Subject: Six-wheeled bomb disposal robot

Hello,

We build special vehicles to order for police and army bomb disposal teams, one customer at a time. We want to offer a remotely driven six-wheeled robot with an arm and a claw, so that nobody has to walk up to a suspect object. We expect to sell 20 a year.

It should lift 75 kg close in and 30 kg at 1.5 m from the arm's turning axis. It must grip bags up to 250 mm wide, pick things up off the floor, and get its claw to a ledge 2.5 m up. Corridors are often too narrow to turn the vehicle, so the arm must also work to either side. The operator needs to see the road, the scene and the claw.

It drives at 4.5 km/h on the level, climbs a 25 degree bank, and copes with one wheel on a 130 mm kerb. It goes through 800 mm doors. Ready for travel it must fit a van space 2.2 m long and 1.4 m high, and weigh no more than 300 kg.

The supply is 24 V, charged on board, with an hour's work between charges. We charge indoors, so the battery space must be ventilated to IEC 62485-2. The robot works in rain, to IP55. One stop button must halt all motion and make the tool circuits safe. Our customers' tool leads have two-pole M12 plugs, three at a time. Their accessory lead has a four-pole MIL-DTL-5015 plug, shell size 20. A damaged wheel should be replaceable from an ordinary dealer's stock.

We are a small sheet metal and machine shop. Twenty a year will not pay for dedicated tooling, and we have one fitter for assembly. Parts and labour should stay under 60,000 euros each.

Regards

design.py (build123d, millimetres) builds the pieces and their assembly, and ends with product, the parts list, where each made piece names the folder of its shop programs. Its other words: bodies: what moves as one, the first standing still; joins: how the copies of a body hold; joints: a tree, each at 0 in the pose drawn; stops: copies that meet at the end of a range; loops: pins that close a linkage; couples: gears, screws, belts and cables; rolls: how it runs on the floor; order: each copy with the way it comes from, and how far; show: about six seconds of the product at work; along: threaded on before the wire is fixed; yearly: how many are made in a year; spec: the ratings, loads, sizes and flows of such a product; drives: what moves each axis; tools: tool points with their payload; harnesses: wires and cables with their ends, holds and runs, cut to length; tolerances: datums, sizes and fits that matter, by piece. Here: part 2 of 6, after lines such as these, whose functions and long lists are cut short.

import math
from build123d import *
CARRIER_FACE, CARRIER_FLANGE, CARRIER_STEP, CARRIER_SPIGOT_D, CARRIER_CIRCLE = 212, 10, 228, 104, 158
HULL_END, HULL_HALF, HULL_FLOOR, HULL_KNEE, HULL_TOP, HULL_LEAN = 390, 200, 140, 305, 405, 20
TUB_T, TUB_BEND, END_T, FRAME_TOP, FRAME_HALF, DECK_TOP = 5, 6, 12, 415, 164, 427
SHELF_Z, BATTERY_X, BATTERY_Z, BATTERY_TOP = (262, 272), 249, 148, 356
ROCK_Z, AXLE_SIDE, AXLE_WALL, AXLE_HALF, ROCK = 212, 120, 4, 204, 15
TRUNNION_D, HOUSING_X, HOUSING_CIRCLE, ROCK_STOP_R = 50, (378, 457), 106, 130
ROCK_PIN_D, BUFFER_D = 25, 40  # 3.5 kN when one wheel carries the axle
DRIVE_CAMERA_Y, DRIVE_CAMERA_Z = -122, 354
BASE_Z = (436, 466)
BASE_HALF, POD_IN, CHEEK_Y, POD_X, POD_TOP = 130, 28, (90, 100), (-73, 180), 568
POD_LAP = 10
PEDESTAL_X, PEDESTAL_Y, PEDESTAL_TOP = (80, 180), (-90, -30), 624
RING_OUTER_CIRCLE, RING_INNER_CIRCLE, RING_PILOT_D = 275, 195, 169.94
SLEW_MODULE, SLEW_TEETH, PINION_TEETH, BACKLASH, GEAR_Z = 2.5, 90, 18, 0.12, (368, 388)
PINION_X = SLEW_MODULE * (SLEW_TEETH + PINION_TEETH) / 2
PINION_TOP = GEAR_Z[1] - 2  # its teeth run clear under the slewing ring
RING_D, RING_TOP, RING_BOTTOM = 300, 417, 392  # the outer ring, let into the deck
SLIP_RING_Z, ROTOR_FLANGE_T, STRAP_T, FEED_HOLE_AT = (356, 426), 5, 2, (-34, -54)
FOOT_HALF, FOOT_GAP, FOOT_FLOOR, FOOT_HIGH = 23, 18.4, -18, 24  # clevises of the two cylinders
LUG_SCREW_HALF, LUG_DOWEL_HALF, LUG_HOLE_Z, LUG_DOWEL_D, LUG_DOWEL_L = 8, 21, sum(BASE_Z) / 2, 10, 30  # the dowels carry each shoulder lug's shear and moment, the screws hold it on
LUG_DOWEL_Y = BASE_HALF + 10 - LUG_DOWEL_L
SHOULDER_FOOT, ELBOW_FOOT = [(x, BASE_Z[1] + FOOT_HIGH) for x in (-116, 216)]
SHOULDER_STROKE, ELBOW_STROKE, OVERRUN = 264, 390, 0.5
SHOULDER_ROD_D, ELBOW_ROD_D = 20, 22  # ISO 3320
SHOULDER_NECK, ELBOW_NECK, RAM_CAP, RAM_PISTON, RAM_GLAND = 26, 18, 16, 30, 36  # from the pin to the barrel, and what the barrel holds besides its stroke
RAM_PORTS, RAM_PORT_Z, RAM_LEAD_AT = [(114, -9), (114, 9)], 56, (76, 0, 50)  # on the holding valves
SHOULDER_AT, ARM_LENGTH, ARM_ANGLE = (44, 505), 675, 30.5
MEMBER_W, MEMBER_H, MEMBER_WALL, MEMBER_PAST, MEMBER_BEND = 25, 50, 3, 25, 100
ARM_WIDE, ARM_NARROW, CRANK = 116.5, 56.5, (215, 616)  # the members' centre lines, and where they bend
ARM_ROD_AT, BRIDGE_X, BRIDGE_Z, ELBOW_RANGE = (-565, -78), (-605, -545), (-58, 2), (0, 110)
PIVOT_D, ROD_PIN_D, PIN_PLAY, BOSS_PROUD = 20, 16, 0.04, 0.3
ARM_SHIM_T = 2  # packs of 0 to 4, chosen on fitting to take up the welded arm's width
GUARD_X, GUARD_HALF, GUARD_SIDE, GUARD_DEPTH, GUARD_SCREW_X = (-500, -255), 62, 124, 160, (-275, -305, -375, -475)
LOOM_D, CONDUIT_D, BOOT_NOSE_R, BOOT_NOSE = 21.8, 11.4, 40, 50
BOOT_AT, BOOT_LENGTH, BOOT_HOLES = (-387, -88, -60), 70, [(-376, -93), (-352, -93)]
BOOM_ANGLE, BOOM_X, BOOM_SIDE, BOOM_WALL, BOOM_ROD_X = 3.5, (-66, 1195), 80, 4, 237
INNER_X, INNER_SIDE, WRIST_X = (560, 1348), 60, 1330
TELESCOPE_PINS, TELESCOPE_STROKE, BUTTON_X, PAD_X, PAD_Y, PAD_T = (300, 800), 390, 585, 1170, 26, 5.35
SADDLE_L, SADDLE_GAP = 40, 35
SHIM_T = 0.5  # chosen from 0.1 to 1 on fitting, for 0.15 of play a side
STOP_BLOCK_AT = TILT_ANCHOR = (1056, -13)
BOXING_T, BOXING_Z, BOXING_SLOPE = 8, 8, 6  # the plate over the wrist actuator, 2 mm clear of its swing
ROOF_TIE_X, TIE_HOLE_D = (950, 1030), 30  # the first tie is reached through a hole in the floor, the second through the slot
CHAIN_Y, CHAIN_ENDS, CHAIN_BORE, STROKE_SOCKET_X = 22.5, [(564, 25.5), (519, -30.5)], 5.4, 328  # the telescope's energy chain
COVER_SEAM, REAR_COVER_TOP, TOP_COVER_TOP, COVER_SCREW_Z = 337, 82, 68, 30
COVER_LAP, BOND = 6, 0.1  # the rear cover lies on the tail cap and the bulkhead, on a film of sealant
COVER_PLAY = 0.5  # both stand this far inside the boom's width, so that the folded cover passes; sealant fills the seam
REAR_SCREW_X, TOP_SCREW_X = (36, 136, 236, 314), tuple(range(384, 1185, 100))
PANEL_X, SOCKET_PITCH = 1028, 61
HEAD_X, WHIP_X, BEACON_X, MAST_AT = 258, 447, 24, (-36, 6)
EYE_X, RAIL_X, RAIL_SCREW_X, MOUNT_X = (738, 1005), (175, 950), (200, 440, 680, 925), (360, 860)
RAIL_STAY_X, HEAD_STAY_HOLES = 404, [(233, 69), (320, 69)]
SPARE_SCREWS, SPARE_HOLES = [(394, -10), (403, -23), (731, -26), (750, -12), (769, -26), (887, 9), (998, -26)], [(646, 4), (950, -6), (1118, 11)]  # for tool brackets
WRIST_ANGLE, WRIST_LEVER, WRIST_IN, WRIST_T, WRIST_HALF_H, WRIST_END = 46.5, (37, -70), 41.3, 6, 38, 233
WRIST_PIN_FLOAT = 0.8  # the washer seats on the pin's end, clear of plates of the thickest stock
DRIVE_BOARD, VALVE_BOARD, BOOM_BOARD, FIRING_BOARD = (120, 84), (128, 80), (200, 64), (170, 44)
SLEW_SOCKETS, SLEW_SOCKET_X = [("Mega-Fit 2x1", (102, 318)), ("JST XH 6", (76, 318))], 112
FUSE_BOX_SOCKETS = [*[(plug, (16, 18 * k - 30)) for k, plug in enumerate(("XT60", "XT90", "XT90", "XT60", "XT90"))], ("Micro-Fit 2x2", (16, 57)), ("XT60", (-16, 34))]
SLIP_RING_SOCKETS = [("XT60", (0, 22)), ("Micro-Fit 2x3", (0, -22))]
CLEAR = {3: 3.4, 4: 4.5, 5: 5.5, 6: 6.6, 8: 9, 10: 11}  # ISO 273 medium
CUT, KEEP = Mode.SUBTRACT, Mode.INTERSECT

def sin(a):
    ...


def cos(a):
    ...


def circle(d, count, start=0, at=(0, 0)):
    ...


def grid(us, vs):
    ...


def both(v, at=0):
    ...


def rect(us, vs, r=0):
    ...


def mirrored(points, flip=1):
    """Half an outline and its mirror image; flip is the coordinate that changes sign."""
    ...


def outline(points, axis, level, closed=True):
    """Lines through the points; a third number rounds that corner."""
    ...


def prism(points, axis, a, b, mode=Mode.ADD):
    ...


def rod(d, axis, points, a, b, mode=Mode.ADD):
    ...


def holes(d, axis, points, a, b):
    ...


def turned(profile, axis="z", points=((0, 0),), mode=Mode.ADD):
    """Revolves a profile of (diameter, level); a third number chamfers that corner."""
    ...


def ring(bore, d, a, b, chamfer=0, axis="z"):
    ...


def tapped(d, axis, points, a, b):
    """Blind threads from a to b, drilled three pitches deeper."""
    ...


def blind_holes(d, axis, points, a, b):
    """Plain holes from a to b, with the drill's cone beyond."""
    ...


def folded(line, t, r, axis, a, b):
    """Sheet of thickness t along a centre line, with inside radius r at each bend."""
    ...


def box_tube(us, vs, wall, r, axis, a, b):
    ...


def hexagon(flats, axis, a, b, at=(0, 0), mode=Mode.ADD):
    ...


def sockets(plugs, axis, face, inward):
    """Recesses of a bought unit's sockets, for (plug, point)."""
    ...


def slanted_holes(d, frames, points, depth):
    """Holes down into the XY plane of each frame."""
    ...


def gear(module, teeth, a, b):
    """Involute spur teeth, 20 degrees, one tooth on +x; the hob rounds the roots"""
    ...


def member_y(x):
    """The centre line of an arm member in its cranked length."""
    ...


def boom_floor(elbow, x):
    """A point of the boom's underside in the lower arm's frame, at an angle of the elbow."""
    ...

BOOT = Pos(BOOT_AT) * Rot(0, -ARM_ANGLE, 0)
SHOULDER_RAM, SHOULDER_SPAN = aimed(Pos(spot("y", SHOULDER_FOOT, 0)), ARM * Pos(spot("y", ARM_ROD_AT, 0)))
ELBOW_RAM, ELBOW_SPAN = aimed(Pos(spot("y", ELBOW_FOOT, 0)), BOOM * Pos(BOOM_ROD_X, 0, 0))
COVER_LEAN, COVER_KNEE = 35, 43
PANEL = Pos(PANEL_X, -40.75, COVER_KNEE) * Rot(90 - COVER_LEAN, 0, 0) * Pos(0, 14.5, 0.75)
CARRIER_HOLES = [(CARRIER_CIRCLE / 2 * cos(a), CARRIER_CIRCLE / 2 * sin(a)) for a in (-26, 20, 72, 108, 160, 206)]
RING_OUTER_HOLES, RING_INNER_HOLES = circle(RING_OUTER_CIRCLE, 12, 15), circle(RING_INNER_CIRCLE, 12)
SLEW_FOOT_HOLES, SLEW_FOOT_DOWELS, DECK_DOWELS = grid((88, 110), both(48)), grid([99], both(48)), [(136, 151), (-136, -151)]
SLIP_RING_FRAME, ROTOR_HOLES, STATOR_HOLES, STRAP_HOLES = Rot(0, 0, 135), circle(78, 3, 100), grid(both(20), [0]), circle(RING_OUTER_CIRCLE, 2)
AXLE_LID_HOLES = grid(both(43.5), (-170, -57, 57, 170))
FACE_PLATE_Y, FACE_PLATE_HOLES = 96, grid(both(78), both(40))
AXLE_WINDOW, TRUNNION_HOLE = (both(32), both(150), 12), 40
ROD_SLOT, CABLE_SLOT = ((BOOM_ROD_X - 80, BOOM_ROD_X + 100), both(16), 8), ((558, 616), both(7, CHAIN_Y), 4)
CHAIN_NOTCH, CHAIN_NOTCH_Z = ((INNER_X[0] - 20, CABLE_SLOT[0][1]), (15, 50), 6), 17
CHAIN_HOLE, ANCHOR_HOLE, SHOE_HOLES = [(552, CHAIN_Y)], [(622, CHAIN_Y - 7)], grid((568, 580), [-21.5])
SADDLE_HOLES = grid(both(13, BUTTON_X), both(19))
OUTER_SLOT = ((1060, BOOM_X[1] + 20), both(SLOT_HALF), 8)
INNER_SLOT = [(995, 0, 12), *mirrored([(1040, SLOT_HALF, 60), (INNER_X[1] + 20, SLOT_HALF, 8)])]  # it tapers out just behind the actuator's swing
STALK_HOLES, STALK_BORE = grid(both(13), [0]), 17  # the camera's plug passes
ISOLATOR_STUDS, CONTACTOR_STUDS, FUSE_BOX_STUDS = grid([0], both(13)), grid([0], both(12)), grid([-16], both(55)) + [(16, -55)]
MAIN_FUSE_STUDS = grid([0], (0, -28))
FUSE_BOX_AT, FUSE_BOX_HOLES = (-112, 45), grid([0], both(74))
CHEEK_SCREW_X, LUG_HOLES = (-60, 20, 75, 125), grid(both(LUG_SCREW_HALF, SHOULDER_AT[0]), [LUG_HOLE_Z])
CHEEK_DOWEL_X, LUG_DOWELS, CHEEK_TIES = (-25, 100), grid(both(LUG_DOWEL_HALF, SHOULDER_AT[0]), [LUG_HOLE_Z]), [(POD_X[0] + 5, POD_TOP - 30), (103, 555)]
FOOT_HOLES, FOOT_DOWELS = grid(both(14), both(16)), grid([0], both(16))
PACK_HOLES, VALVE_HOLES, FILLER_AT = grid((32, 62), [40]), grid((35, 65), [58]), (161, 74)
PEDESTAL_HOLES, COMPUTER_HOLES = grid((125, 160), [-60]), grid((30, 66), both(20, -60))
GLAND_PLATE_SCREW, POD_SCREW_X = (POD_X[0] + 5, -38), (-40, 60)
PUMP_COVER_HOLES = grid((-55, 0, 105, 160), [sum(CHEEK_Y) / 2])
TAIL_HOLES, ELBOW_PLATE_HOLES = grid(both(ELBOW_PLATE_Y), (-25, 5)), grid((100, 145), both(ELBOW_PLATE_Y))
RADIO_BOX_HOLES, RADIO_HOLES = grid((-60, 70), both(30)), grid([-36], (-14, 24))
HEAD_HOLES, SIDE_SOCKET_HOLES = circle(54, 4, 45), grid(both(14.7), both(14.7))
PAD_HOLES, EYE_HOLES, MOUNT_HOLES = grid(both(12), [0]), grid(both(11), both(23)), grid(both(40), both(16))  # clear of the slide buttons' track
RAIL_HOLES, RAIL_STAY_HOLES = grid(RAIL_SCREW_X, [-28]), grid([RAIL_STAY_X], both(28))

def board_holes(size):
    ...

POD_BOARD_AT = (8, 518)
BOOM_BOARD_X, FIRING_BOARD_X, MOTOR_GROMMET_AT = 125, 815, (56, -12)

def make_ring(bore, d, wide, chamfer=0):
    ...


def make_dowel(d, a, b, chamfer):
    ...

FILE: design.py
def make_fuse_box():
    with BuildPart() as p:
        prism(rect(both(12), both(82), 6), "z", 0, 4)
        prism(rect(both(32), both(66), 5), "z", 0, 20)
        prism(rect((-28, -4), (-42, 24), 3), "z", 20, 36)  # cover over the breakers
        rod(6, "z", FUSE_BOX_STUDS, 20, 34)
        holes(CLEAR[5], "z", FUSE_BOX_HOLES, 0, 4)
        sockets(FUSE_BOX_SOCKETS, "z", 20, -1)
        rod(4.5, "z", [(x, y) for plug, (middle, y) in FUSE_BOX_SOCKETS if plug == "XT90" for x in both(5.5, middle)], 10, 20)  # contact pins
    return p.part


def make_main_fuse():  # sits on the battery's plus post; its second fuse is the charger's
    with BuildPart() as p:
        prism(rect(both(10), (MAIN_FUSE_STUDS[1][1] - 10, 10), 3), "z", 0, 18)
        rod(6, "z", MAIN_FUSE_STUDS, 18, 30)
        holes(6, "z", [(0, 0)], 0, 14)
    return p.part


# ---------------------------------------------------------------- rocking axles

def make_axle_tube():
    half = AXLE_SIDE / 2
    with BuildPart() as p:
        box_tube(both(half), both(half), AXLE_WALL, 8, "y", -AXLE_HALF, AXLE_HALF)
        prism(rect(*AXLE_WINDOW), "z", half - AXLE_WALL, half, CUT)
        holes(TRUNNION_HOLE, "x", [(0, 0)], -half, AXLE_WALL - half)
        holes(4, "z", AXLE_LID_HOLES, half - AXLE_WALL, half)
        holes(4, "x", [(middle + y, z) for middle in both(FACE_PLATE_Y) for y, z in FACE_PLATE_HOLES], half - AXLE_WALL, half)
    return p.part


def make_axle_face_plate():
    with BuildPart() as p:
        prism(rect(both(FACE_PLATE_Y - 3), both(52), 3), "x", 0, 2)
        holes(CLEAR[4], "x", FACE_PLATE_HOLES, 0, 2)
    return p.part


def make_axle_flange():
    with BuildPart() as p:
        ring(CARRIER_SPIGOT_D, 184, AXLE_HALF, CARRIER_FACE)
        holes(8, "z", CARRIER_HOLES, AXLE_HALF, CARRIER_FACE)
    return p.part


def make_trunnion_plate():
    face = -AXLE_SIDE / 2
    with BuildPart() as p:
        prism(rect(both(ROCK_STOP_R + 30), both(46), 12), "x", face - 8, face)
        holes(TRUNNION_HOLE, "x", [(0, 0)], face - 8, face)
        holes(ROCK_PIN_D + 0.3, "x", grid(both(ROCK_STOP_R), [0]), face - 8, face)
    return p.part


def make_trunnion():
    seat = TRUNNION_D - 0.05  # f7
    with BuildPart() as p:
        turned([(30, 360, 2), (45, 360, 1), (45, 369), (42.6, 369), (42.6, 372), (45, 372), (45, 374.8), (seat, 374.8, 0.5), (seat, 460),  # M45 x 1.5
                (72, 460, 0.5), (72, 472, 1), (39.7, 472), (39.7, 484, 1), (30, 484, 2)])
    return p.part


def make_rock_pin():
    return make_dowel(ROCK_PIN_D, 0, 60, 0)


def make_trunnion_housing():
    a, b = HOUSING_X
    with BuildPart() as p:
        turned([(58, a, 1), (75.6, a, 1), (75.6, HULL_END), (128, HULL_END, 1), (128, HULL_END + 12, 1), (88, HULL_END + 12), (88, b, 0.5), (58, b, 1)])
        holes(CLEAR[8], "z", circle(HOUSING_CIRCLE, 6, 30), HULL_END, HULL_END + 12)
    return p.part


def make_trunnion_bush():
    bore = TRUNNION_D + 0.05  # it closes to size as it is pressed in
    with BuildPart() as p:
        turned([(bore, -25, 0.5), (58.09, -25, 1), (58.09, 0), (70, 0), (70, 3, 0.5), (bore, 3, 1)])
    return p.part


def make_thrust_washer():
    return make_ring(45.4, 70, 3)


def make_rock_buffer():
    with BuildPart() as p:
        turned([(0, -12), (12, -12, 0.6), (12, 0), (BUFFER_D, 0), (BUFFER_D, 55, 3), (0, 55)])
    return p.part


def axle_cover(a, b, hole=CLEAR[4]):
    prism(rect(both(53), both(185), 6), "z", a, b)
    holes(hole, "z", AXLE_LID_HOLES, a, b)


def make_axle_gasket():  # 1.5 mm, squeezed to the 1 mm washers in its holes
    with BuildPart() as p:
        axle_cover(0, 1.5, 12.4)
        prism(rect(*AXLE_WINDOW), "z", 0, 1.5, CUT)
    return p.part


def make_rear_axle_lid():
    with BuildPart() as p:
        axle_cover(0, 6)
    return p.part


def make_front_axle_lid():
    with BuildPart() as p:
        axle_cover(0, 6)
        holes(STALK_BORE, "z", [(0, DRIVE_CAMERA_Y)], 0, 6)
        holes(CLEAR[4], "z", [(x, y + DRIVE_CAMERA_Y) for x, y in STALK_HOLES], 0, 6)
    return p.part


AXLE_LID_TOP = AXLE_SIDE / 2 + 7
STALK_H = DRIVE_CAMERA_Z - 31 - ROCK_Z - AXLE_LID_TOP


def make_camera_stalk():
    with BuildPart() as p:
        ring(STALK_BORE, 38, 0, STALK_H, 1)
        holes(CLEAR[4], "z", STALK_HOLES, 0, STALK_H)
    return p.part


def make_drive_camera():
    with BuildPart() as p:
        turned([(0, -88), (54, -88, 8), (54, 18), (58, 18), (58, 36, 1), (46, 36), (42, 30), (0, 32)], "x")
        prism(rect(both(19), both(12), 5), "z", -31, -20)
        holes(4, "z", STALK_HOLES, -31, -19)
    return p.part


# ---------------------------------------------------------------- slewing drive

def make_slewing_outer_ring():
    with BuildPart() as p:
        ring(235.2, RING_D, RING_BOTTOM, RING_TOP, 0.5)
        holes(8, "z", RING_OUTER_HOLES, RING_BOTTOM, RING_TOP)
    return p.part


def make_slewing_inner_ring():
    with BuildPart() as p:
        ring(170, 235, GEAR_Z[1], FRAME_TOP - 2, 1)
        holes(CLEAR[8], "z", RING_INNER_HOLES, GEAR_Z[1], FRAME_TOP)
    return p.part


def make_slewing_gear():
    with BuildPart() as p:
        gear(SLEW_MODULE, SLEW_TEETH, *GEAR_Z)
        turned([(0, GEAR_Z[1]), (RING_PILOT_D, GEAR_Z[1]), (RING_PILOT_D, GEAR_Z[1] + 4, 0.8), (0, GEAR_Z[1] + 4)])
        holes(160, "z", [(0, 0)], GEAR_Z[0], GEAR_Z[1] + 4)
        holes(CLEAR[8], "z", RING_INNER_HOLES, *GEAR_Z)
    return p.part


def make_slewing_pinion():
    with BuildPart() as p:
        gear(SLEW_MODULE, PINION_TEETH, GEAR_Z[0], PINION_TOP)
        turned([(0, 352), (36, 352, 1), (36, GEAR_Z[0]), (0, GEAR_Z[0])])
        holes(18, "z", [(0, 0)], 352, PINION_TOP)
        prism(rect((0, 11.8), both(3)), "z", 352, PINION_TOP, CUT)  # DIN 6885, 6 x 6
        holes(6, "y", [(0, 360)], 0, 18)
    return p.part


def make_slewing_motor():
    with BuildPart() as p:
        prism(rect((78, 173), both(58), 6), "z", SHELF_Z[1], SHELF_Z[1] + 8)
        prism(rect(both(38, PINION_X), both(38), 14), "z", SHELF_Z[1], 348)
        turned([(0, 30), (56, 30), (56, 135), (44, 135), (44, 150, 3), (0, 150)], "y", [(PINION_X + 14, 314)])
        prism(rect((62, 114), (306, 328), 3), "x", SLEW_SOCKET_X, PINION_X)
        sockets(SLEW_SOCKETS, "x", SLEW_SOCKET_X, 1)
        holes(25.2, "z", [(PINION_X, 0)], 300, 348)
        holes(CLEAR[8], "z", SLEW_FOOT_HOLES, SHELF_Z[1], SHELF_Z[1] + 8)
        holes(6, "z", SLEW_FOOT_DOWELS, SHELF_Z[1], SHELF_Z[1] + 8)
    return p.part


def make_slewing_motor_shaft():
    with BuildPart() as p:
        turned([(0, 300.2), (25, 300.2), (25, 352), (17.98, 352), (17.98, 387, 1), (0, 387)])
        prism(rect(both(2.97), (356, 384), 2.5), "x", 5, 11.5)
    return p.part


def make_turret_hub():
    foot = FRAME_TOP - 2
    with BuildPart() as p:
        turned([(156, foot - 4, 0.5), (RING_PILOT_D, foot - 4, 0.8), (RING_PILOT_D, foot), (220, foot, 1), (220, BASE_Z[0], 0.5), (RING_PILOT_D, BASE_Z[0]), (RING_PILOT_D, BASE_Z[0] + 4, 0.8), (156, BASE_Z[0] + 4, 0.5)])
        holes(CLEAR[8], "z", RING_INNER_HOLES, foot, BASE_Z[0])
    return p.part


def make_turret_slip_ring():
    foot, top = SLIP_RING_Z
    with BuildPart() as p:
        turned([(0, foot), (66, foot, 1), (66, top, 2), (30.2, top), (30.2, foot + 14), (0, foot + 14)])
        holes(5, "z", STATOR_HOLES, foot, foot + 10)
        sockets(SLIP_RING_SOCKETS, "z", foot, 1)
    return p.part


def make_turret_slip_ring_rotor():
    foot, flange = SLIP_RING_Z[0] + 14.2, BASE_SEAT - ROTOR_FLANGE_T
    with BuildPart() as p:
        turned([(0, foot), (30, foot), (30, flange), (88, flange, 0.5), (88, BASE_SEAT), (0, BASE_SEAT)])
        holes(CLEAR[4], "z", ROTOR_HOLES, flange, BASE_SEAT)
    return p.part


def make_slip_ring_strap():  # the stator's torque arm, which passes under the gear
    ear, web = RING_BOTTOM - STRAP_T / 2, SLIP_RING_Z[0] - STRAP_T / 2
    with BuildPart() as p:
        folded(mirrored([(148, ear), (122, ear), (122, web)], 0), STRAP_T, 2.5, "y", -15, 15)
        holes(CLEAR[8], "z", STRAP_HOLES, *both(STRAP_T, ear))
        holes(CLEAR[5], "z", STATOR_HOLES, *both(STRAP_T, web))
    return p.part


# ---------------------------------------------------------------- turret

BASE_M6 = grid(CHEEK_SCREW_X, both(sum(CHEEK_Y) / 2)) + PEDESTAL_HOLES + PACK_HOLES + [GLAND_PLATE_SCREW]
BASE_M8 = [(foot[0] + x, y) for foot in (SHOULDER_FOOT, ELBOW_FOOT) for x, y in FOOT_HOLES]
BASE_DOWELS = [(foot[0] + x, y) for foot in (SHOULDER_FOOT, ELBOW_FOOT) for x, y in FOOT_DOWELS]
CHEEK_DOWELS = grid(CHEEK_DOWEL_X, both(sum(CHEEK_Y) / 2))
BASE_SEAT = BASE_Z[0] + 16


def make_turret_base():
    with BuildPart() as p:
        prism(mirrored([(-200, 95, 8), (-180, BASE_HALF, 8), (160, BASE_HALF, 8), (184, 100, 8), (ELBOW_FOOT[0] + 28, FOOT_HALF + 3, 8)]), "z", *BASE_Z)  # the nose gives the elbow cylinder its length
        holes(170, "z", [(0, 0)], BASE_Z[0], BASE_SEAT)  # pilot for the hub
        holes(30, "z", [FEED_HOLE_AT], *BASE_Z)  # opens into the sealed board pod
        tapped(4, "z", ROTOR_HOLES, BASE_SEAT, BASE_SEAT + 8)
        for d, points in ((10, BASE_DOWELS), (5, CHEEK_DOWELS)):  # open below, so that one reamer passes through the base into foot or cheek
            holes(d, "z", points, *BASE_Z)
        holes(11, "z", CHEEK_DOWELS, BASE_Z[0], BASE_SEAT)
        for d, seat, points in ((6, 11, BASE_M6), (8, 14, BASE_M8)):
            holes(CLEAR[d], "z", points, *BASE_Z)
            holes(seat, "z", points, BASE_Z[0], BASE_SEAT)
        tapped(8, "z", RING_INNER_HOLES, BASE_Z[0], BASE_Z[0] + 16)
        for side in (-1, 1):
            tapped(8, "y", LUG_HOLES, side * BASE_HALF, side * (BASE_HALF - 18))
            blind_holes(LUG_DOWEL_D, "y", LUG_DOWELS, side * BASE_HALF, side * (LUG_DOWEL_Y - 1))
    return p.part


def cheek(end, top_screw_x):
    prism(rect((POD_X[0], end), (BASE_Z[1], POD_TOP)), "y", -5, 5)
    holes(PIVOT_D, "y", [SHOULDER_AT], -5, 5)
    tapped(6, "z", grid(CHEEK_SCREW_X, [0]), BASE_Z[1], BASE_Z[1] + 13)
    blind_holes(5, "z", grid(CHEEK_DOWEL_X, [0]), BASE_Z[1], BASE_Z[1] + 9)
    tapped(4, "z", grid(top_screw_x, [0]), POD_TOP, POD_TOP - 10)


def make_right_cheek():
    with BuildPart() as p:
        cheek(146, POD_SCREW_X)
        holes(3, "y", [(POD_BOARD_AT[0] + x, POD_BOARD_AT[1] + z) for x, z in board_holes(VALVE_BOARD)], -5, 5)
        holes(CLEAR[4], "y", CHEEK_TIES, -5, 5)
    return p.part


def make_left_cheek():
    with BuildPart() as p:
        cheek(POD_X[1] - 2.5, [x for x, _ in PUMP_COVER_HOLES])
        fillet(p.edges().filter_by(Axis.Y).group_by(Axis.Z)[-1], 4)
    return p.part


def make_shoulder_lug():
    x, z = SHOULDER_AT
    with BuildPart() as p:
        prism([(x - 32, BASE_Z[0] + 1, 3), (x + 32, BASE_Z[0] + 1, 3), (x + 30, z + 28, 26), (x - 30, z + 28, 26)], "y", -5, 5)
        holes(PIVOT_D, "y", [SHOULDER_AT], -5, 5)
        holes(CLEAR[8], "y", LUG_HOLES, -5, 5)
        holes(LUG_DOWEL_D, "y", LUG_DOWELS, -5, 5)
        holes(CLEAR[5], "z", [(x, 0)], z, z + 28)
    return p.part


def make_pump_cover():
    a, b = POD_X[0] - 1.5, POD_X[1] - 1
    with BuildPart() as p:
        folded([(a, 540), (a, POD_TOP + 1), (b, POD_TOP + 1), (b, BASE_Z[1] + 0.5)], 2, 3, "y", 27, CHEEK_Y[1])
        prism([(-14, 20), (82, 20), (82, 89.5, 3), (18, 89.5, 3), (18, 44, 3), (-14, 44, 6)], "z", POD_TOP, POD_TOP + 2, CUT)
        holes(CLEAR[4], "z", PUMP_COVER_HOLES, POD_TOP, POD_TOP + 2)
        holes(19, "z", [FILLER_AT], POD_TOP, POD_TOP + 2)
    return p.part


def make_board_cover():
    back, side = PEDESTAL_X[0], PEDESTAL_Y[0]
    with BuildPart() as p:
        folded([(-CHEEK_Y[1], POD_TOP + 1), (-POD_IN - 1, POD_TOP + 1), (-POD_IN - 1, BASE_Z[1])], 2, 3, "x", POD_X[0], back + 12)
        prism([(back, side, 4), (back + 12, side), (back + 12, 0), (back, 0)], "z", BASE_Z[1], POD_TOP + 2, CUT)  # fits round the pedestal's corner
        prism(rect((47, 90), (450, 524), 4), "y", -POD_IN - 2, -POD_IN, CUT)  # closed by the entry plate
        holes(CLEAR[4], "z", grid(POD_SCREW_X, [-sum(CHEEK_Y) / 2]) + [(POD_X[0] + 5, -50)], POD_TOP, POD_TOP + 2)
    return p.part


POD_GLAND_AT, SENSOR_GLAND_AT, PEDESTAL_WAY_AT, ENTRY_GLANDS = (-46, 532), (-46, 502), (-48, 534), grid([62], (485, 510))


def make_entry_plate():  # with a sill and a post, over which the board cover laps
    face, a, b, foot, top = -POD_IN - 2, POD_X[0] + 10, PEDESTAL_X[0], BASE_Z[1], POD_TOP - POD_LAP
    with BuildPart() as p:
        prism([(a, foot), (b, foot), (b, top), (b - POD_LAP, top), (b - POD_LAP, 530, 3), (40, 530, 3), (40, foot + POD_LAP, 3), (a, foot + POD_LAP)], "y", face - 6, face)
        holes(16, "y", ENTRY_GLANDS, face - 6, face)  # M16 x 1.5
    return p.part


def make_cover_ledge():  # on the pedestal, under the board cover's front edge
    inner, foot = -POD_IN - 2, POD_TOP - POD_LAP
    with BuildPart() as p:
        prism([(-CHEEK_Y[0], foot), (inner, foot), (inner, POD_TOP, 3), (-CHEEK_Y[0], POD_TOP)], "x", PEDESTAL_X[0] - 6, PEDESTAL_X[0])
    return p.part


def make_gland_plate():
    a, b, inner = POD_X[0], POD_X[0] + 10, -POD_IN - 2
    with BuildPart() as p:
        prism([(-CHEEK_Y[0], BASE_Z[1]), (inner, BASE_Z[1]), (inner, POD_TOP, 3), (-CHEEK_Y[0], POD_TOP)], "x", a, b)
        holes(16, "x", [POD_GLAND_AT, SENSOR_GLAND_AT], a, b)  # M16 x 1.5
        tapped(6, "z", [GLAND_PLATE_SCREW], BASE_Z[1], BASE_Z[1] + 13)
        tapped(4, "z", [(a + 5, -50)], POD_TOP, POD_TOP - 10)
        tapped(4, "y", [(a + 5, POD_TOP - 30)], -CHEEK_Y[0], 8 - CHEEK_Y[0])
    return p.part


LOOM_SOCKET_AT = (-68, 594)


def make_pedestal():
    with BuildPart() as p:
        box_tube(PEDESTAL_X, PEDESTAL_Y, 4, 4, "z", BASE_Z[1], PEDESTAL_TOP)
        holes(16, "x", [LOOM_SOCKET_AT], PEDESTAL_X[0], PEDESTAL_X[0] + 4)  # M16 x 1.5
        holes(24, "x", [PEDESTAL_WAY_AT], PEDESTAL_X[0], PEDESTAL_X[0] + 4)  # cable way
        holes(16, "x", [PEDESTAL_WAY_AT], PEDESTAL_X[1] - 4, PEDESTAL_X[1])  # M16 x 1.5
        holes(4, "y", CHEEK_TIES[1:], PEDESTAL_Y[0], PEDESTAL_Y[0] + 4)
    return p.part


def make_pedestal_foot():
    with BuildPart() as p:
        prism(rect((PEDESTAL_X[0] + 4.1, PEDESTAL_X[1] - 4.1), (PEDESTAL_Y[0] + 4.1, PEDESTAL_Y[1] - 4.1), 2), "z", BASE_Z[1], BASE_Z[1] + 12)
        holes(6, "z", PEDESTAL_HOLES, BASE_Z[1], BASE_Z[1] + 12)
    return p.part


def make_pedestal_cap():
    with BuildPart() as p:
        prism(rect((20, PEDESTAL_X[1]), PEDESTAL_Y, 4), "z", PEDESTAL_TOP, PEDESTAL_TOP + 6)
        holes(CLEAR[4], "z", COMPUTER_HOLES, PEDESTAL_TOP, PEDESTAL_TOP + 6)
    return p.part


def make_pedestal_plate():
    with BuildPart() as p:
        prism(rect((PEDESTAL_X[0] + 9, PEDESTAL_X[0] + 49), (PEDESTAL_TOP - 18, PEDESTAL_TOP - 4), 2), "y", PEDESTAL_Y[0] - 1, PEDESTAL_Y[0])
    return p.part


def make_computer():
    foot = PEDESTAL_TOP + 6
    with BuildPart() as p:
        prism(rect((14, 190), (-94, -28), 4), "z", foot, foot + 46)
        prism(rect((44, 92), (-80, -46), 6), "z", foot + 46, foot + 58)
        turned([(0, -34), (16, -34, 2), (20, -14), (26, -14, 1), (26, 4, 1), (22, 4), (22, 14), (0, 14)], "x", [(-60, foot + 24)])
        rod(16, "y", [(128, foot + 30)], -97, -94)  # breather
        rod(7, "y", grid((36, 170), (foot + 16, foot + 36)), -96, -94)
        holes(4, "z", COMPUTER_HOLES, foot, foot + 9)
    return p.part


def make_power_pack():  # motor, pump block and oil tank
    with BuildPart() as p:
        prism(rect((20, 80), (29, 88), 3), "z", BASE_Z[1], POD_TOP + 6)
        turned([(0, -140), (60, -140, 6), (60, 20), (0, 20)], "x", [(59, 503)])
        prism(rect((29, 89), (470, 562), 10), "x", 80, 172)
        turned([(0, 560), (13, 560), (13, POD_TOP + 3), (17, POD_TOP + 3), (17, POD_TOP + 13, 1), (0, POD_TOP + 13)], "z", [FILLER_AT])  # filler and breather
        holes(6, "z", PACK_HOLES, BASE_Z[1], BASE_Z[1] + 14)
        holes(6, "z", VALVE_HOLES, POD_TOP - 10, POD_TOP + 6)
    return p.part


VALVE_X, VALVE_Y, VALVE_Z, SPOOL_X = (20, 150), (30, 88), (POD_TOP + 6, POD_TOP + 44), (88, 112, 136)
REAR_PORTS, FRONT_PORTS = grid((40, 54), [600]) + grid((66, 80), [584]), grid((44, 60), [590])
HOSE_D = 6


def make_valve_block():
    with BuildPart() as p:
        prism(rect(VALVE_X, VALVE_Y, 2), "z", *VALVE_Z)
        turned([(0, VALVE_Z[1]), (22, VALVE_Z[1]), (22, VALVE_Z[1] + 36, 2), (10, VALVE_Z[1] + 36), (10, VALVE_Z[1] + 42), (0, VALVE_Z[1] + 42)], "z", grid(SPOOL_X, (44, 74)))  # solenoids
        for x in SPOOL_X:  # a relief cartridge in each piston-side line, so that an arm cylinder pushes no harder than the elbow's stop bears
            hexagon(17, "y", VALVE_Y[1], VALVE_Y[1] + 3, (x, sum(VALVE_Z) / 2))
        rod(11, "x", REAR_PORTS, VALVE_X[0] - 16, VALVE_X[0])
        rod(11, "x", FRONT_PORTS, VALVE_X[1], VALVE_X[1] + 16)
        holes(CLEAR[6], "z", VALVE_HOLES, *VALVE_Z)
    return p.part


def make_cylinder_foot():  # two dowels take the shear off its screws
    high = FOOT_HIGH
    with BuildPart() as p:
        prism(mirrored([(27, -high), (27, 6 - high), (10, 16, 15)], 0), "y", *both(FOOT_HALF))
        prism(rect(both(30), (FOOT_FLOOR, 20)), "y", *both(FOOT_GAP / 2), CUT)
        holes(ROD_PIN_D, "y", [(0, 0)], *both(FOOT_HALF))
        tapped(8, "z", FOOT_HOLES, -high, 13 - high)
        blind_holes(10, "z", FOOT_DOWELS, -high, 10 - high)
    return p.part


FOOT_CLIP_Y = FOOT_HALF + 0.2


def make_foot_pin():
    d = ROD_PIN_D - PIN_PLAY
    with BuildPart() as p:
        turned(mirrored([(0, 26), (d, 26, 0.5), (d, FOOT_CLIP_Y + 1.1), (15.2, FOOT_CLIP_Y + 1.1), (15.2, FOOT_CLIP_Y), (d, FOOT_CLIP_Y)]))  # DIN 471 grooves
    return p.part


def barrel(neck, stroke, rod_d):
    """The bore runs from the cap to the gland, where the piston ends its stroke."""
    cap = neck + RAM_CAP
    gland = cap + RAM_PISTON + stroke
    length, port = gland + RAM_GLAND, gland - 18
    with BuildPart() as p:
        turned([(0, neck), (48, neck, 3), (48, length - 34), (52, length - 34), (52, length, 3), (32, length), (30, length + 6), (rod_d + 0.1, length + 6), (rod_d + 0.1, gland), (40, gland), (40, cap), (0, cap)], "x")
        prism([(-16, -16, 16), (neck + 1, -16), (neck + 1, 16), (-16, 16, 16)], "y", -9, 9)
        prism(rect((60, 130), both(17), 3), "z", 21, RAM_LEAD_AT[2])  # holding valves and pressure sensors
        rod(11, "z", RAM_PORTS, RAM_LEAD_AT[2], RAM_PORT_Z)
        rod(9, "x", [(0, 30)], 130, port)  # feed pipe to the rod side
        prism(rect(both(9, port), both(7), 3), "z", 22, 36)
        holes(ROD_PIN_D + 0.1, "y", [(0, 0)], -9, 9)
    return p.part


def piston_rod(span, start, d, piston, eye_d, eye_w, pin, play=0.03, guide=10):
    with BuildPart() as p:
        turned([(0, start), (piston, start), (piston, start + guide), (d, start + guide), (d, span - pin / 2 - 1), (0, span - pin / 2 - 1)], "x")
        rod(eye_d, "y", [(span, 0)], *both(eye_w / 2))
        holes(pin + play, "y", [(span, 0)], *both(eye_w / 2))
    return p.part


def make_shoulder_cylinder():
    return barrel(SHOULDER_NECK, SHOULDER_STROKE, SHOULDER_ROD_D)


def make_shoulder_rod():
    return piston_rod(SHOULDER_SPAN, SHOULDER_NECK + RAM_CAP + OVERRUN, SHOULDER_ROD_D, 39.9, 32, 30, ROD_PIN_D, guide=RAM_PISTON)

def make_elbow_cylinder():
    return barrel(ELBOW_NECK, ELBOW_STROKE, ELBOW_ROD_D)


def make_elbow_rod():
    return piston_rod(ELBOW_SPAN, ELBOW_NECK + RAM_CAP + OVERRUN, ELBOW_ROD_D, 39.9, 32, 30, ROD_PIN_D, guide=RAM_PISTON)


# ---------------------------------------------------------------- lower arm

def headed_pin(d, length, head, thread):
    """The head bears on z = 0; a washer and a screw in the far end keep the pin in."""
    with BuildPart() as p:
        turned([(0, -length), (d - PIN_PLAY, -length, 1), (d - PIN_PLAY, 0), (head, 0), (head, 4, 1), (0, 4)])
        tapped(thread, "z", [(0, 0)], -length, 16 - length)
    return p.part


def make_shoulder_pin():
    length = BASE_HALF + 10 - CHEEK_Y[0]
    with BuildPart() as p:
        turned([(0, -length), (PIVOT_D - PIN_PLAY, -length, 1), (PIVOT_D - PIN_PLAY, 0), (28, 0), (28, 4, 1), (0, 4)])
        blind_holes(8, "z", [(0, 0)], 4, 1)
        holes(5, "y", [(0, -5)], -PIVOT_D, PIVOT_D)  # the lug's screw goes through the pin
    return p.part


ELBOW_PIN_L, BOOM_PIN_L, ARM_PIN_L, WRIST_PIN_L = 2 * (ARM_NARROW + ARM_SHIM_T) + MEMBER_W + 0.6, BOOM_SIDE + 0.2, 51.2, 2 * (WRIST_IN + WRIST_T) + WRIST_PIN_FLOAT


def make_elbow_pin():
    return headed_pin(PIVOT_D, ELBOW_PIN_L, 28, 10)


def make_boom_rod_pin():
    return headed_pin(ROD_PIN_D, BOOM_PIN_L, 24, 8)


def make_arm_rod_pin():
    return headed_pin(ROD_PIN_D, ARM_PIN_L, 24, 8)


def make_wrist_pin():
    return headed_pin(ROD_PIN_D, WRIST_PIN_L, 24, 8)


def make_flanged_bush(bore, d, flange, length):  # ISO 3547
    t = (d - bore) / 2
    with BuildPart() as p:
        turned([(bore, t - length), (d + 0.04, t - length, 0.4), (d + 0.04, 0), (flange, 0), (flange, t), (bore, t)])
    return p.part


MEMBER_PATH = [(MEMBER_PAST, ARM_WIDE), (-CRANK[0], ARM_WIDE, MEMBER_BEND), (-CRANK[1], ARM_NARROW, MEMBER_BEND), (-ARM_LENGTH - MEMBER_PAST, ARM_NARROW)]


def make_left_arm_member():
    with BuildPart() as p:
        with BuildSketch(Plane.YZ.offset(MEMBER_PAST)):
            with Locations((ARM_WIDE, 0)):
                RectangleRounded(MEMBER_W, MEMBER_H, MEMBER_WALL)
                Rectangle(MEMBER_W - 2 * MEMBER_WALL, MEMBER_H - 2 * MEMBER_WALL, mode=CUT)
        sweep(path=outline(MEMBER_PATH, "z", 0, closed=False))
        holes(32, "y", [(0, 0), (-ARM_LENGTH, 0)], 0, BASE_HALF)
        holes(7, "z", [(x, member_y(x)) for x in GUARD_SCREW_X], -MEMBER_H / 2, 0)
    return p.part


def make_right_arm_member():
    left = make_left_arm_member()
    with BuildPart() as p:
        mirror(left, Plane.XZ)
    return p.part


def make_arm_cap():
    with BuildPart() as p:
        prism(rect(both(MEMBER_W / 2 - 1), both(MEMBER_H / 2 - 1), 2), "x", -1, 1)
        holes(3, "x", [(0, -16)], -1, 1)  # vent
    return p.part


def make_arm_boss():  # welded in its chamfers and dressed flush
    return make_ring(23, 31.9, MEMBER_W + BOSS_PROUD, 1)


def make_arm_web():
    with BuildPart() as p:
        prism(mirrored([(x, member_y(x) - 4, 4) for x in (-250, -500)]), "z", MEMBER_H / 2, MEMBER_H / 2 + 2)
    return p.part


def make_arm_bridge():  # its two slopes are the elbow's stops: the boom lies on the upper one, and its tail meets the lower one
    with BuildPart() as p:
        prism(mirrored([(x, member_y(x) - MEMBER_W / 2 - 0.2) for x in BRIDGE_X]), "z", *BRIDGE_Z)
        for elbow, reach in zip(ELBOW_RANGE, (200, -200)):
            prism([(-ARM_LENGTH, 0), boom_floor(elbow, 0), boom_floor(elbow, reach), (-ARM_LENGTH, reach)], "y", *both(ARM_WIDE), CUT)
    return p.part


def make_arm_lug():
    (x, z), heel = ARM_ROD_AT, boom_floor(ELBOW_RANGE[1], -90)
    bridge = make_arm_bridge()
    with BuildPart() as p:
        prism([heel, (heel[0], z - 18, 16), (x + 18, z - 18, 16), (BRIDGE_X[1] + 12, z + 10, 16), (BRIDGE_X[1] + 12, -24, 8), (BRIDGE_X[1], -24)], "y", -5, 5)
        add(bridge, mode=CUT)
        holes(ROD_PIN_D, "y", [ARM_ROD_AT], -5, 5)
    return p.part


HOSE_CLAMP_AT = (-360, -62)


def make_cylinder_guard():
    top, (a, b) = -MEMBER_H / 2 - 1, GUARD_X
    line = mirrored([(118, top), (GUARD_HALF - 1, top), (GUARD_HALF - 1, -GUARD_SIDE)], 0)
    with BuildPart() as p:
        folded([*line[:3], (0, 2 - GUARD_DEPTH), *line[3:]], 2, 3, "x", a, b)  # the keel clears the swinging barrel
        prism([(a, 0), (a, -72, 10), (-385, -106), (-385, -GUARD_DEPTH), (-340, -GUARD_DEPTH), (-340, -106), (-290, -106), (b, -70), (b, 0)], "y", -120, 120, KEEP)
        prism(mirrored([(x, member_y(x) + 10) for x in (b, a)]), "z", -GUARD_DEPTH, 0, KEEP)
        holes(CLEAR[5], "z", [(x, s * member_y(x)) for x in GUARD_SCREW_X for s in (-1, 1)], top - 1, top + 1)
        holes(CLEAR[4], "y", BOOT_HOLES, -GUARD_HALF, 0)
        holes(CLEAR[4], "y", [(HOSE_CLAMP_AT[0], HOSE_CLAMP_AT[1] - 14)], 0, GUARD_HALF)
    return p.part


def make_loom_boot():
    with BuildPart() as boot:
        turned([(7.2, 0), (36, 0, 4), (40, -50), (44, -52), (44, -BOOT_LENGTH, 2), (36, -BOOT_LENGTH), (LOOM_D, -46), (LOOM_D, -26), (7.2, -26)], "x")
        with BuildSketch(Plane.YZ):
            Circle(9)
            Circle(3.6, mode=CUT)
        revolve(axis=Axis((0, 0, -BOOT_NOSE_R), (0, 1, 0)), revolution_arc=BOOT_NOSE)
    with BuildPart() as p:
        add(BOOT * boot.part)
        prism(rect((-400, -344), (-100, -50), 5), "y", -GUARD_HALF - 4, -GUARD_HALF)
        prism(rect((-400, -388), (-76, -56)), "y", -GUARD_HALF - 16, -GUARD_HALF)
        holes(CLEAR[4], "y", BOOT_HOLES, -GUARD_HALF - 4, -GUARD_HALF)
    return p.part


# ---------------------------------------------------------------- boom

OUT, IN = BOOM_SIDE / 2, BOOM_SIDE / 2 - BOOM_WALL
PADS = [Pos(PAD_X, 0, 0) * Rot(turn, 0, 0) * Pos(0, y, IN) for turn, y in (
    (0, PAD_Y), (90, 0), (-90, 0), (180, PAD_Y), (180, -PAD_Y), (0, -PAD_Y))]  # the pairs above and below hold the inner boom against twisting


def make_outer_boom():
    with BuildPart() as p:
        box_tube(both(OUT), both(OUT), BOOM_WALL, 4, "x", *BOOM_X)
        prism(rect(*ROD_SLOT), "z", -OUT, -IN, CUT)  # for the elbow cylinder's rod
        prism(rect(*OUTER_SLOT), "z", -OUT, -IN, CUT)  # for the wrist actuator
        prism(rect(*CABLE_SLOT), "z", IN, OUT, CUT)  # cable way
        holes(PIVOT_D, "y", [(0, 0)], -OUT, OUT)
        holes(ROD_PIN_D, "y", [(BOOM_ROD_X, 0)], -OUT, OUT)
        holes(CLEAR[5], "y", [STOP_BLOCK_AT], -OUT, OUT)
        holes(4, "y", grid(REAR_SCREW_X + TOP_SCREW_X, [COVER_SCREW_Z]), -OUT, OUT)
        holes(4, "y", RAIL_HOLES + [(at + x, z) for at in MOUNT_X for x, z in MOUNT_HOLES], IN, OUT)
        holes(CLEAR[6], "z", ELBOW_PLATE_HOLES, -OUT, -IN)
        holes(4, "z", [(at + x, y) for at in EYE_X for x, y in EYE_HOLES], -OUT, -IN)
        holes(3, "z", [(middle + x, y) for middle, size in ((BOOM_BOARD_X, BOOM_BOARD), (FIRING_BOARD_X, FIRING_BOARD)) for x, y in board_holes(size)] + ANCHOR_HOLE, IN, OUT)
        holes(CLEAR[3], "z", CHAIN_HOLE, IN, OUT)
        holes(15, "z", [(STROKE_SOCKET_X, 0)], IN, OUT)  # over the stroke sensor's socket
        holes(4, "z", RAIL_STAY_HOLES, -OUT, -IN)
        holes(4, "y", SPARE_SCREWS, -OUT, -IN)
        holes(8, "y", SPARE_HOLES, -OUT, -IN)
        slanted_holes(CLEAR[3], PADS, PAD_HOLES, BOOM_WALL + 1)
    return p.part


def make_elbow_plate():  # the reamer is run through plates and boom once more after screwing in
    with BuildPart() as p:
        prism([(BOOM_X[0], -IN), (316, -IN, 3), (316, 17, 6), (BOOM_X[0], 17)], "y", -10, 10)
        for d, x in ((PIVOT_D, 0), (ROD_PIN_D, BOOM_ROD_X), (12, TELESCOPE_PINS[0])):
            holes(d, "y", [(x, 0)], -10, 10)
        holes(CLEAR[6], "y", RAIL_HOLES[:1], -10, 10)  # clears a screw's tip
        tapped(6, "z", [(x, 0) for x, y in ELBOW_PLATE_HOLES if y > 0], -IN, 14 - IN)
        tapped(5, "x", [(0, z) for y, z in TAIL_HOLES if y > 0], BOOM_X[0], BOOM_X[0] + 12)
    return p.part


LOOM_AT, TAIL_PORTS, TAIL_PORT_X = (-20, 60), grid(both(10), [26]), BOOM_X[0] - 18


def make_tail_cap():
    a, b = BOOM_X[0] - COVER_LAP, BOOM_X[0]
    with BuildPart() as p:
        prism(rect(both(OUT - COVER_PLAY), (1 - OUT, REAR_COVER_TOP - 3 - BOND), 4), "x", a, b)
        holes(CLEAR[5], "x", TAIL_HOLES, a, b)
        holes(20, "x", [LOOM_AT], a, b)  # M20 x 1.5
        holes(14, "x", TAIL_PORTS, a, b)
    return p.part


LOOM_BEND_R, LOOM_BEND = 30, 52
LOOM_CUFF = Pos(-10, 0, -LOOM_BEND_R) * Rot(0, -LOOM_BEND, 0) * Pos(0, 0, LOOM_BEND_R)


def make_loom_elbow():
    with BuildPart() as cuff:
        ring(LOOM_D, 30, -14, 0, axis="x")
    with BuildPart() as p:
        with BuildSketch(Plane.YZ.offset(-10)):
            Circle(15)
            Circle(4.5, mode=CUT)
        revolve(axis=Axis((-10, 0, -LOOM_BEND_R), (0, -1, 0)), revolution_arc=LOOM_BEND)
        add(LOOM_CUFF * cuff.part)
        turned([(9, 8), (20, 8), (20, 0), (36, 0), (36, -10, 2), (9, -10)], "x")
    return p.part


def make_inner_boom():
    half = INNER_SIDE / 2
    with BuildPart() as p:
        box_tube(both(half), both(half), BOOM_WALL, 4, "x", *INNER_X)
        prism(INNER_SLOT, "z", -half, BOOM_WALL - half, CUT)
        holes(TIE_HOLE_D, "z", [(ROOF_TIE_X[0], 0)], -half, BOOM_WALL - half)
        prism(rect(*CHAIN_NOTCH), "z", CHAIN_NOTCH_Z, half, CUT)
        holes(CLEAR[3], "y", SHOE_HOLES, 0, half)
        holes(CLEAR[4], "y", SADDLE_HOLES, -half, 0)
        holes(20, "y", [(BUTTON_X, 0)], -half, half)
        holes(20, "z", [(BUTTON_X, 0)], -half, half)
        holes(12, "y", [(TELESCOPE_PINS[1], 0), TILT_ANCHOR], -half, half)
        holes(18, "y", [(WRIST_X, 0)], -half, half)
        holes(16, "z", [WRIST_GLAND_AT], half - BOOM_WALL, half)  # M16 x 1.5
    return p.part


def make_boxing_plate():  # welded to both sides through the slot and the mouth, it closes the slotted length against twisting; the wires run above it
    with BuildPart() as p:
        prism(rect((0, INNER_X[1] - TILT_ANCHOR[0]), both(INNER_SIDE / 2 - BOOM_WALL), 3), "z", 0, BOXING_T)  # its edges are dressed to the tube's bore
    return p.part


def make_tail_saddle():  # bedded in epoxy under the notched wall, it leads the top button's 1.8 kN round the cylinder into side and floor
    half, gap, tip = INNER_SIDE / 2 - BOOM_WALL - 0.1, SADDLE_GAP / 2, CHAIN_NOTCH[1][0]
    back = BOOM_WALL - INNER_SIDE / 2
    with BuildPart() as p:
        prism(mirrored([(back, half, 2), (tip, half, 1), (tip, gap, 2), (-gap, gap, gap - 0.5)]), "x", *both(SADDLE_L / 2, BUTTON_X))
        tapped(4, "y", SADDLE_HOLES, back, back + 9)
    return p.part


WRIST_GLAND_AT, WRIST_GLAND_TURN = (1212, -10), -35


def make_yoke_plate():
    with BuildPart() as p:
        prism([(BOOM_X[1] + 2, -38, 2), (1245, -38), (1262, -28), (WRIST_X + 28, -28, 27), (WRIST_X + 28, 28, 27), (BOOM_X[1] + 2, 28, 2)], "y", -5, 5)
        holes(18, "y", [(WRIST_X, 0)], -5, 5)
    return p.part


def make_chain_anchor():  # lines the cable way, and holds the chain's fixed end; sealant fills its bore round the wires
    ((a, b), (near, far), r), (x, z) = CABLE_SLOT, CHAIN_ENDS[0]
    with BuildPart() as p:
        prism(rect((a + 0.3, b - 0.3), (near + 0.3, far - 0.3), r), "z", z - 6, OUT)
        prism([(x + 18, z - 6), (b, z - 6), (b, IN - 3)], "y", near, far, CUT)
        prism(rect((a - 11, b + 11), (near - 4.5, far + 2), 4), "z", OUT, OUT + 4)
        prism([(x + 5, z - 3.5), (x + 18, z - 3.5, 20), (b + 8, OUT + 4), (x + 5, OUT + 4)], "y", *both(3.8, CHAIN_Y), CUT)
        holes(CHAIN_BORE, "x", [(CHAIN_Y, z)], a, x + 5)
        holes(CLEAR[3], "z", CHAIN_HOLE + ANCHOR_HOLE, OUT, OUT + 4)
    return p.part


def make_chain_shoe():  # holds the chain's moving end, and leads the wires over the inner boom's edge
    (x, z), tail, bore = CHAIN_ENDS[1], INNER_X[0], INNER_SIDE / 2 - BOOM_WALL
    with BuildPart() as p:
        prism([(x - 5, z - 5), (tail, z - 5), (tail, -bore), (tail + 26, -bore), (tail + 26, -17, 2), (tail + 2, -17, 12), (x + 14, z - 3, 20), (x + 5, z - 3), (x + 5, z + 5, 1), (x - 5, z + 5, 1)],
              "y", CHAIN_Y - 6, bore)
        prism(rect(both(5, x), both(5, z), 1), "y", *both(6, CHAIN_Y))
        holes(CHAIN_BORE, "x", [(CHAIN_Y, z)], *both(5, x))
        holes(4, "y", SHOE_HOLES, 0, bore)  # for M3 inserts
    return p.part


def make_energy_chain():
    (_, top), (shoe, bottom), fixed = *CHAIN_ENDS, CABLE_SLOT[0][0]
    bend, middle, r = fixed - 12 - TELESCOPE_STROKE / 2, (top + bottom) / 2, (top - bottom) / 2
    with BuildPart() as p:
        with BuildLine(Plane.XZ.offset(-CHAIN_Y)) as path:
            Line((fixed, top), (bend, top))
            ThreePointArc((bend, top), (bend - r, middle), (bend, bottom))
            Line((bend, bottom), (shoe - 5, bottom))
        with BuildSketch(Plane.YZ.offset(fixed)), Locations((CHAIN_Y, top)):
            Rectangle(12, 10)
            Rectangle(7, 7, mode=CUT)
        sweep(path=path.line)
        prism(rect((fixed - 12, fixed), both(6, CHAIN_Y)), "z", top + 5, IN)  # end bracket
        holes(3, "z", CHAIN_HOLE, top + 5, IN)
    return p.part


def make_slide_button():
    with BuildPart() as p:
        turned([(0, -BOOM_WALL), (20.05, -BOOM_WALL, 0.6), (20.05, 0), (26, 0), (26, PAD_T, 0.5), (0, PAD_T)])
    return p.part


def make_slide_pad():
    with BuildPart() as p:
        prism(rect(both(22), both(6), 2), "z", -PAD_T, 0)
        holes(4, "z", PAD_HOLES, -PAD_T, 0)  # for M3 inserts
    return p.part


def make_pad_shim():
    with BuildPart() as p:
        prism(rect(both(22), both(6), 2), "z", -SHIM_T, 0)
        holes(CLEAR[3], "z", PAD_HOLES, -SHIM_T, 0)
    return p.part


def make_stop_block():
    with BuildPart() as p:
        turned([(5, 0), (24, 0, 0.3), (24, 5.2, 1), (5, 5.2)])
    return p.part


def make_stop_block_washer():
    return make_ring(CLEAR[5], 24, 3)


def make_telescope_cylinder():
    mouth = TAIL_PORT_X - TELESCOPE_PINS[0]
    with BuildPart() as p:
        turned([(0, 18), (32, 18, 2), (32, 470, 2), (14.1, 470), (14.1, 445), (25, 445), (25, 44.9), (0, 44.9)], "x")  # the piston ends both strokes
        prism([(-13, -13, 13), (19, -13), (19, 13), (-13, 13, 13)], "y", -15.5, 15.5)
        prism(rect((20, 70), both(14), 2), "z", 13, 32)  # holding valves
        sockets([("JST XH 3", (STROKE_SOCKET_X - TELESCOPE_PINS[0], 0))], "z", 32, -1)
        rod(6, "x", TAIL_PORTS, mouth, 20)  # steel feed pipes, whose unions stand out of the tail cap
        rod(10, "x", TAIL_PORTS, mouth, mouth + 26)
        holes(12.05, "y", [(0, 0)], -16, 16)
    return p.part


def make_telescope_rod():
    return piston_rod(TELESCOPE_PINS[1] - TELESCOPE_PINS[0], 45, 14, 24.9, 22, 24, 12, 0.2)


def make_rod_spacer():
    return make_ring(12.2, 16, 13.7, 0.3)


def make_rear_cover():
    top = REAR_COVER_TOP
    with BuildPart() as p:
        folded(mirrored([(OUT + 1.6, 23), (OUT + 1.6, top - 1.5)], 0), 3, 4, "x", BOOM_X[0] - COVER_LAP, COVER_SEAM)
        holes(CLEAR[4], "y", grid(REAR_SCREW_X, [COVER_SCREW_Z]), -50, 50)
        holes(CLEAR[4], "z", RADIO_BOX_HOLES + [(HEAD_X + x, y) for x, y in HEAD_HOLES], top - 3, top)
        holes(CLEAR[6], "y", HEAD_STAY_HOLES, -50, 0)
        holes(24, "z", [(HEAD_X, 0)], top - 3, top)
        prism(rect((-30, 56), both(24), 8), "z", top - 3, top, CUT)
    return p.part


def make_head_stay():
    (a, z), (b, _) = HEAD_STAY_HOLES
    with BuildPart() as p:
        prism([(a - 12, z + 12, 3), (a - 12, z - 12, 10), (a + 12, z - 12, 8), (a + 12, z + 3, 4), (b - 12, z + 3, 4), (b - 12, z - 12, 8), (b + 12, z - 12, 10), (b + 12, z + 12, 3)], "y", -3, 0)
        holes(CLEAR[6], "y", HEAD_STAY_HOLES, -3, 0)
    return p.part


def cover_y(z, inset):
    return OUT + 0.75 - (z - COVER_KNEE) * sin(COVER_LEAN) / cos(COVER_LEAN) - inset / cos(COVER_LEAN)


def make_cover_bulkhead():  # seal-welded to the top cover's end, so that the foot of the step has no seam
    top, side = REAR_COVER_TOP - 3 - BOND, OUT - COVER_PLAY
    with BuildPart() as p:
        prism(mirrored([(side, top, 4), (side, OUT + BOND), (OUT - 6, OUT + BOND), (21, TOP_COVER_TOP - 4, 3)], 0), "x", COVER_SEAM - COVER_LAP, COVER_SEAM)
    return p.part


def make_top_cover():
    top = TOP_COVER_TOP - 0.75
    with BuildPart() as p:
        folded(mirrored([(OUT + 0.75, 23), (OUT + 0.75, COVER_KNEE), (cover_y(top, 0), top)], 0), 1.5, 1.5, "x", COVER_SEAM, BOOM_X[1])
        holes(CLEAR[4], "y", grid(TOP_SCREW_X, [COVER_SCREW_Z]), -50, 50)
        holes(8.4, "z", [(WHIP_X, 0)], top - 1, top + 1)
        slanted_holes(12.4, [PANEL], grid((-SOCKET_PITCH, 0, SOCKET_PITCH), [0]), 3)
    return p.part


def make_cover_nose():  # laps over the end of the boom's top wall
    top, side = TOP_COVER_TOP, OUT + 1.5
    with BuildPart() as p:
        prism(mirrored([(cover_y(top, -0.75), top, 2), (side, COVER_KNEE + 0.3, 2), (side, IN - 2, 1)], 0), "x", BOOM_X[1], BOOM_X[1] + 2)
    return p.part


def make_socket_panel():
    with BuildPart() as p:
        prism(rect(both(102), both(13), 2), "z", 0, 1.5)
        holes(12.4, "z", grid((-SOCKET_PITCH, 0, SOCKET_PITCH), [0]), 0, 1.5)
    return p.part


def make_tool_socket():
    with BuildPart() as p:
        turned([(0, -9.5), (12, -9.5), (12, 0), (22, 0), (22, 4), (19, 5), (19, 15, 2), (9, 15), (9, 12), (0, 12)])
    return p.part


def make_eye_bracket():
    with BuildPart() as p:
        folded(mirrored([(37.7, -32), (37.7, -2)], 0), 4, 5, "x", -20, 20)
        prism(mirrored([(20, 0), (20, -10), (11, -32, 4)], 0), "y", -50, 50, KEEP)
        holes(14, "y", [(0, -20)], -50, 50)
        holes(CLEAR[4], "z", EYE_HOLES, -4, 0)
    return p.part


def make_tool_rail():
    with BuildPart() as p:
        prism(rect((OUT, OUT + 8), (-49, -23)), "x", *RAIL_X)
        holes(CLEAR[4], "y", RAIL_HOLES, OUT, OUT + 8)
    return p.part


def make_rail_stay():
    with BuildPart() as p:
        prism(rect(both(12.5, RAIL_STAY_X), (-OUT - 8, -OUT)), "y", -OUT, OUT)
        holes(CLEAR[4], "z", RAIL_STAY_HOLES, -OUT - 8, -OUT)
    return p.part


def make_tool_mount():
    with BuildPart() as p:
        prism(rect(both(75), both(22), 3), "y", OUT, OUT + 12)
        holes(CLEAR[4], "y", MOUNT_HOLES, OUT, OUT + 12)
        holes(8, "y", grid(both(28), [0]), OUT, OUT + 12)
        holes(18, "y", [(0, 0)], OUT, OUT + 12)
    return p.part
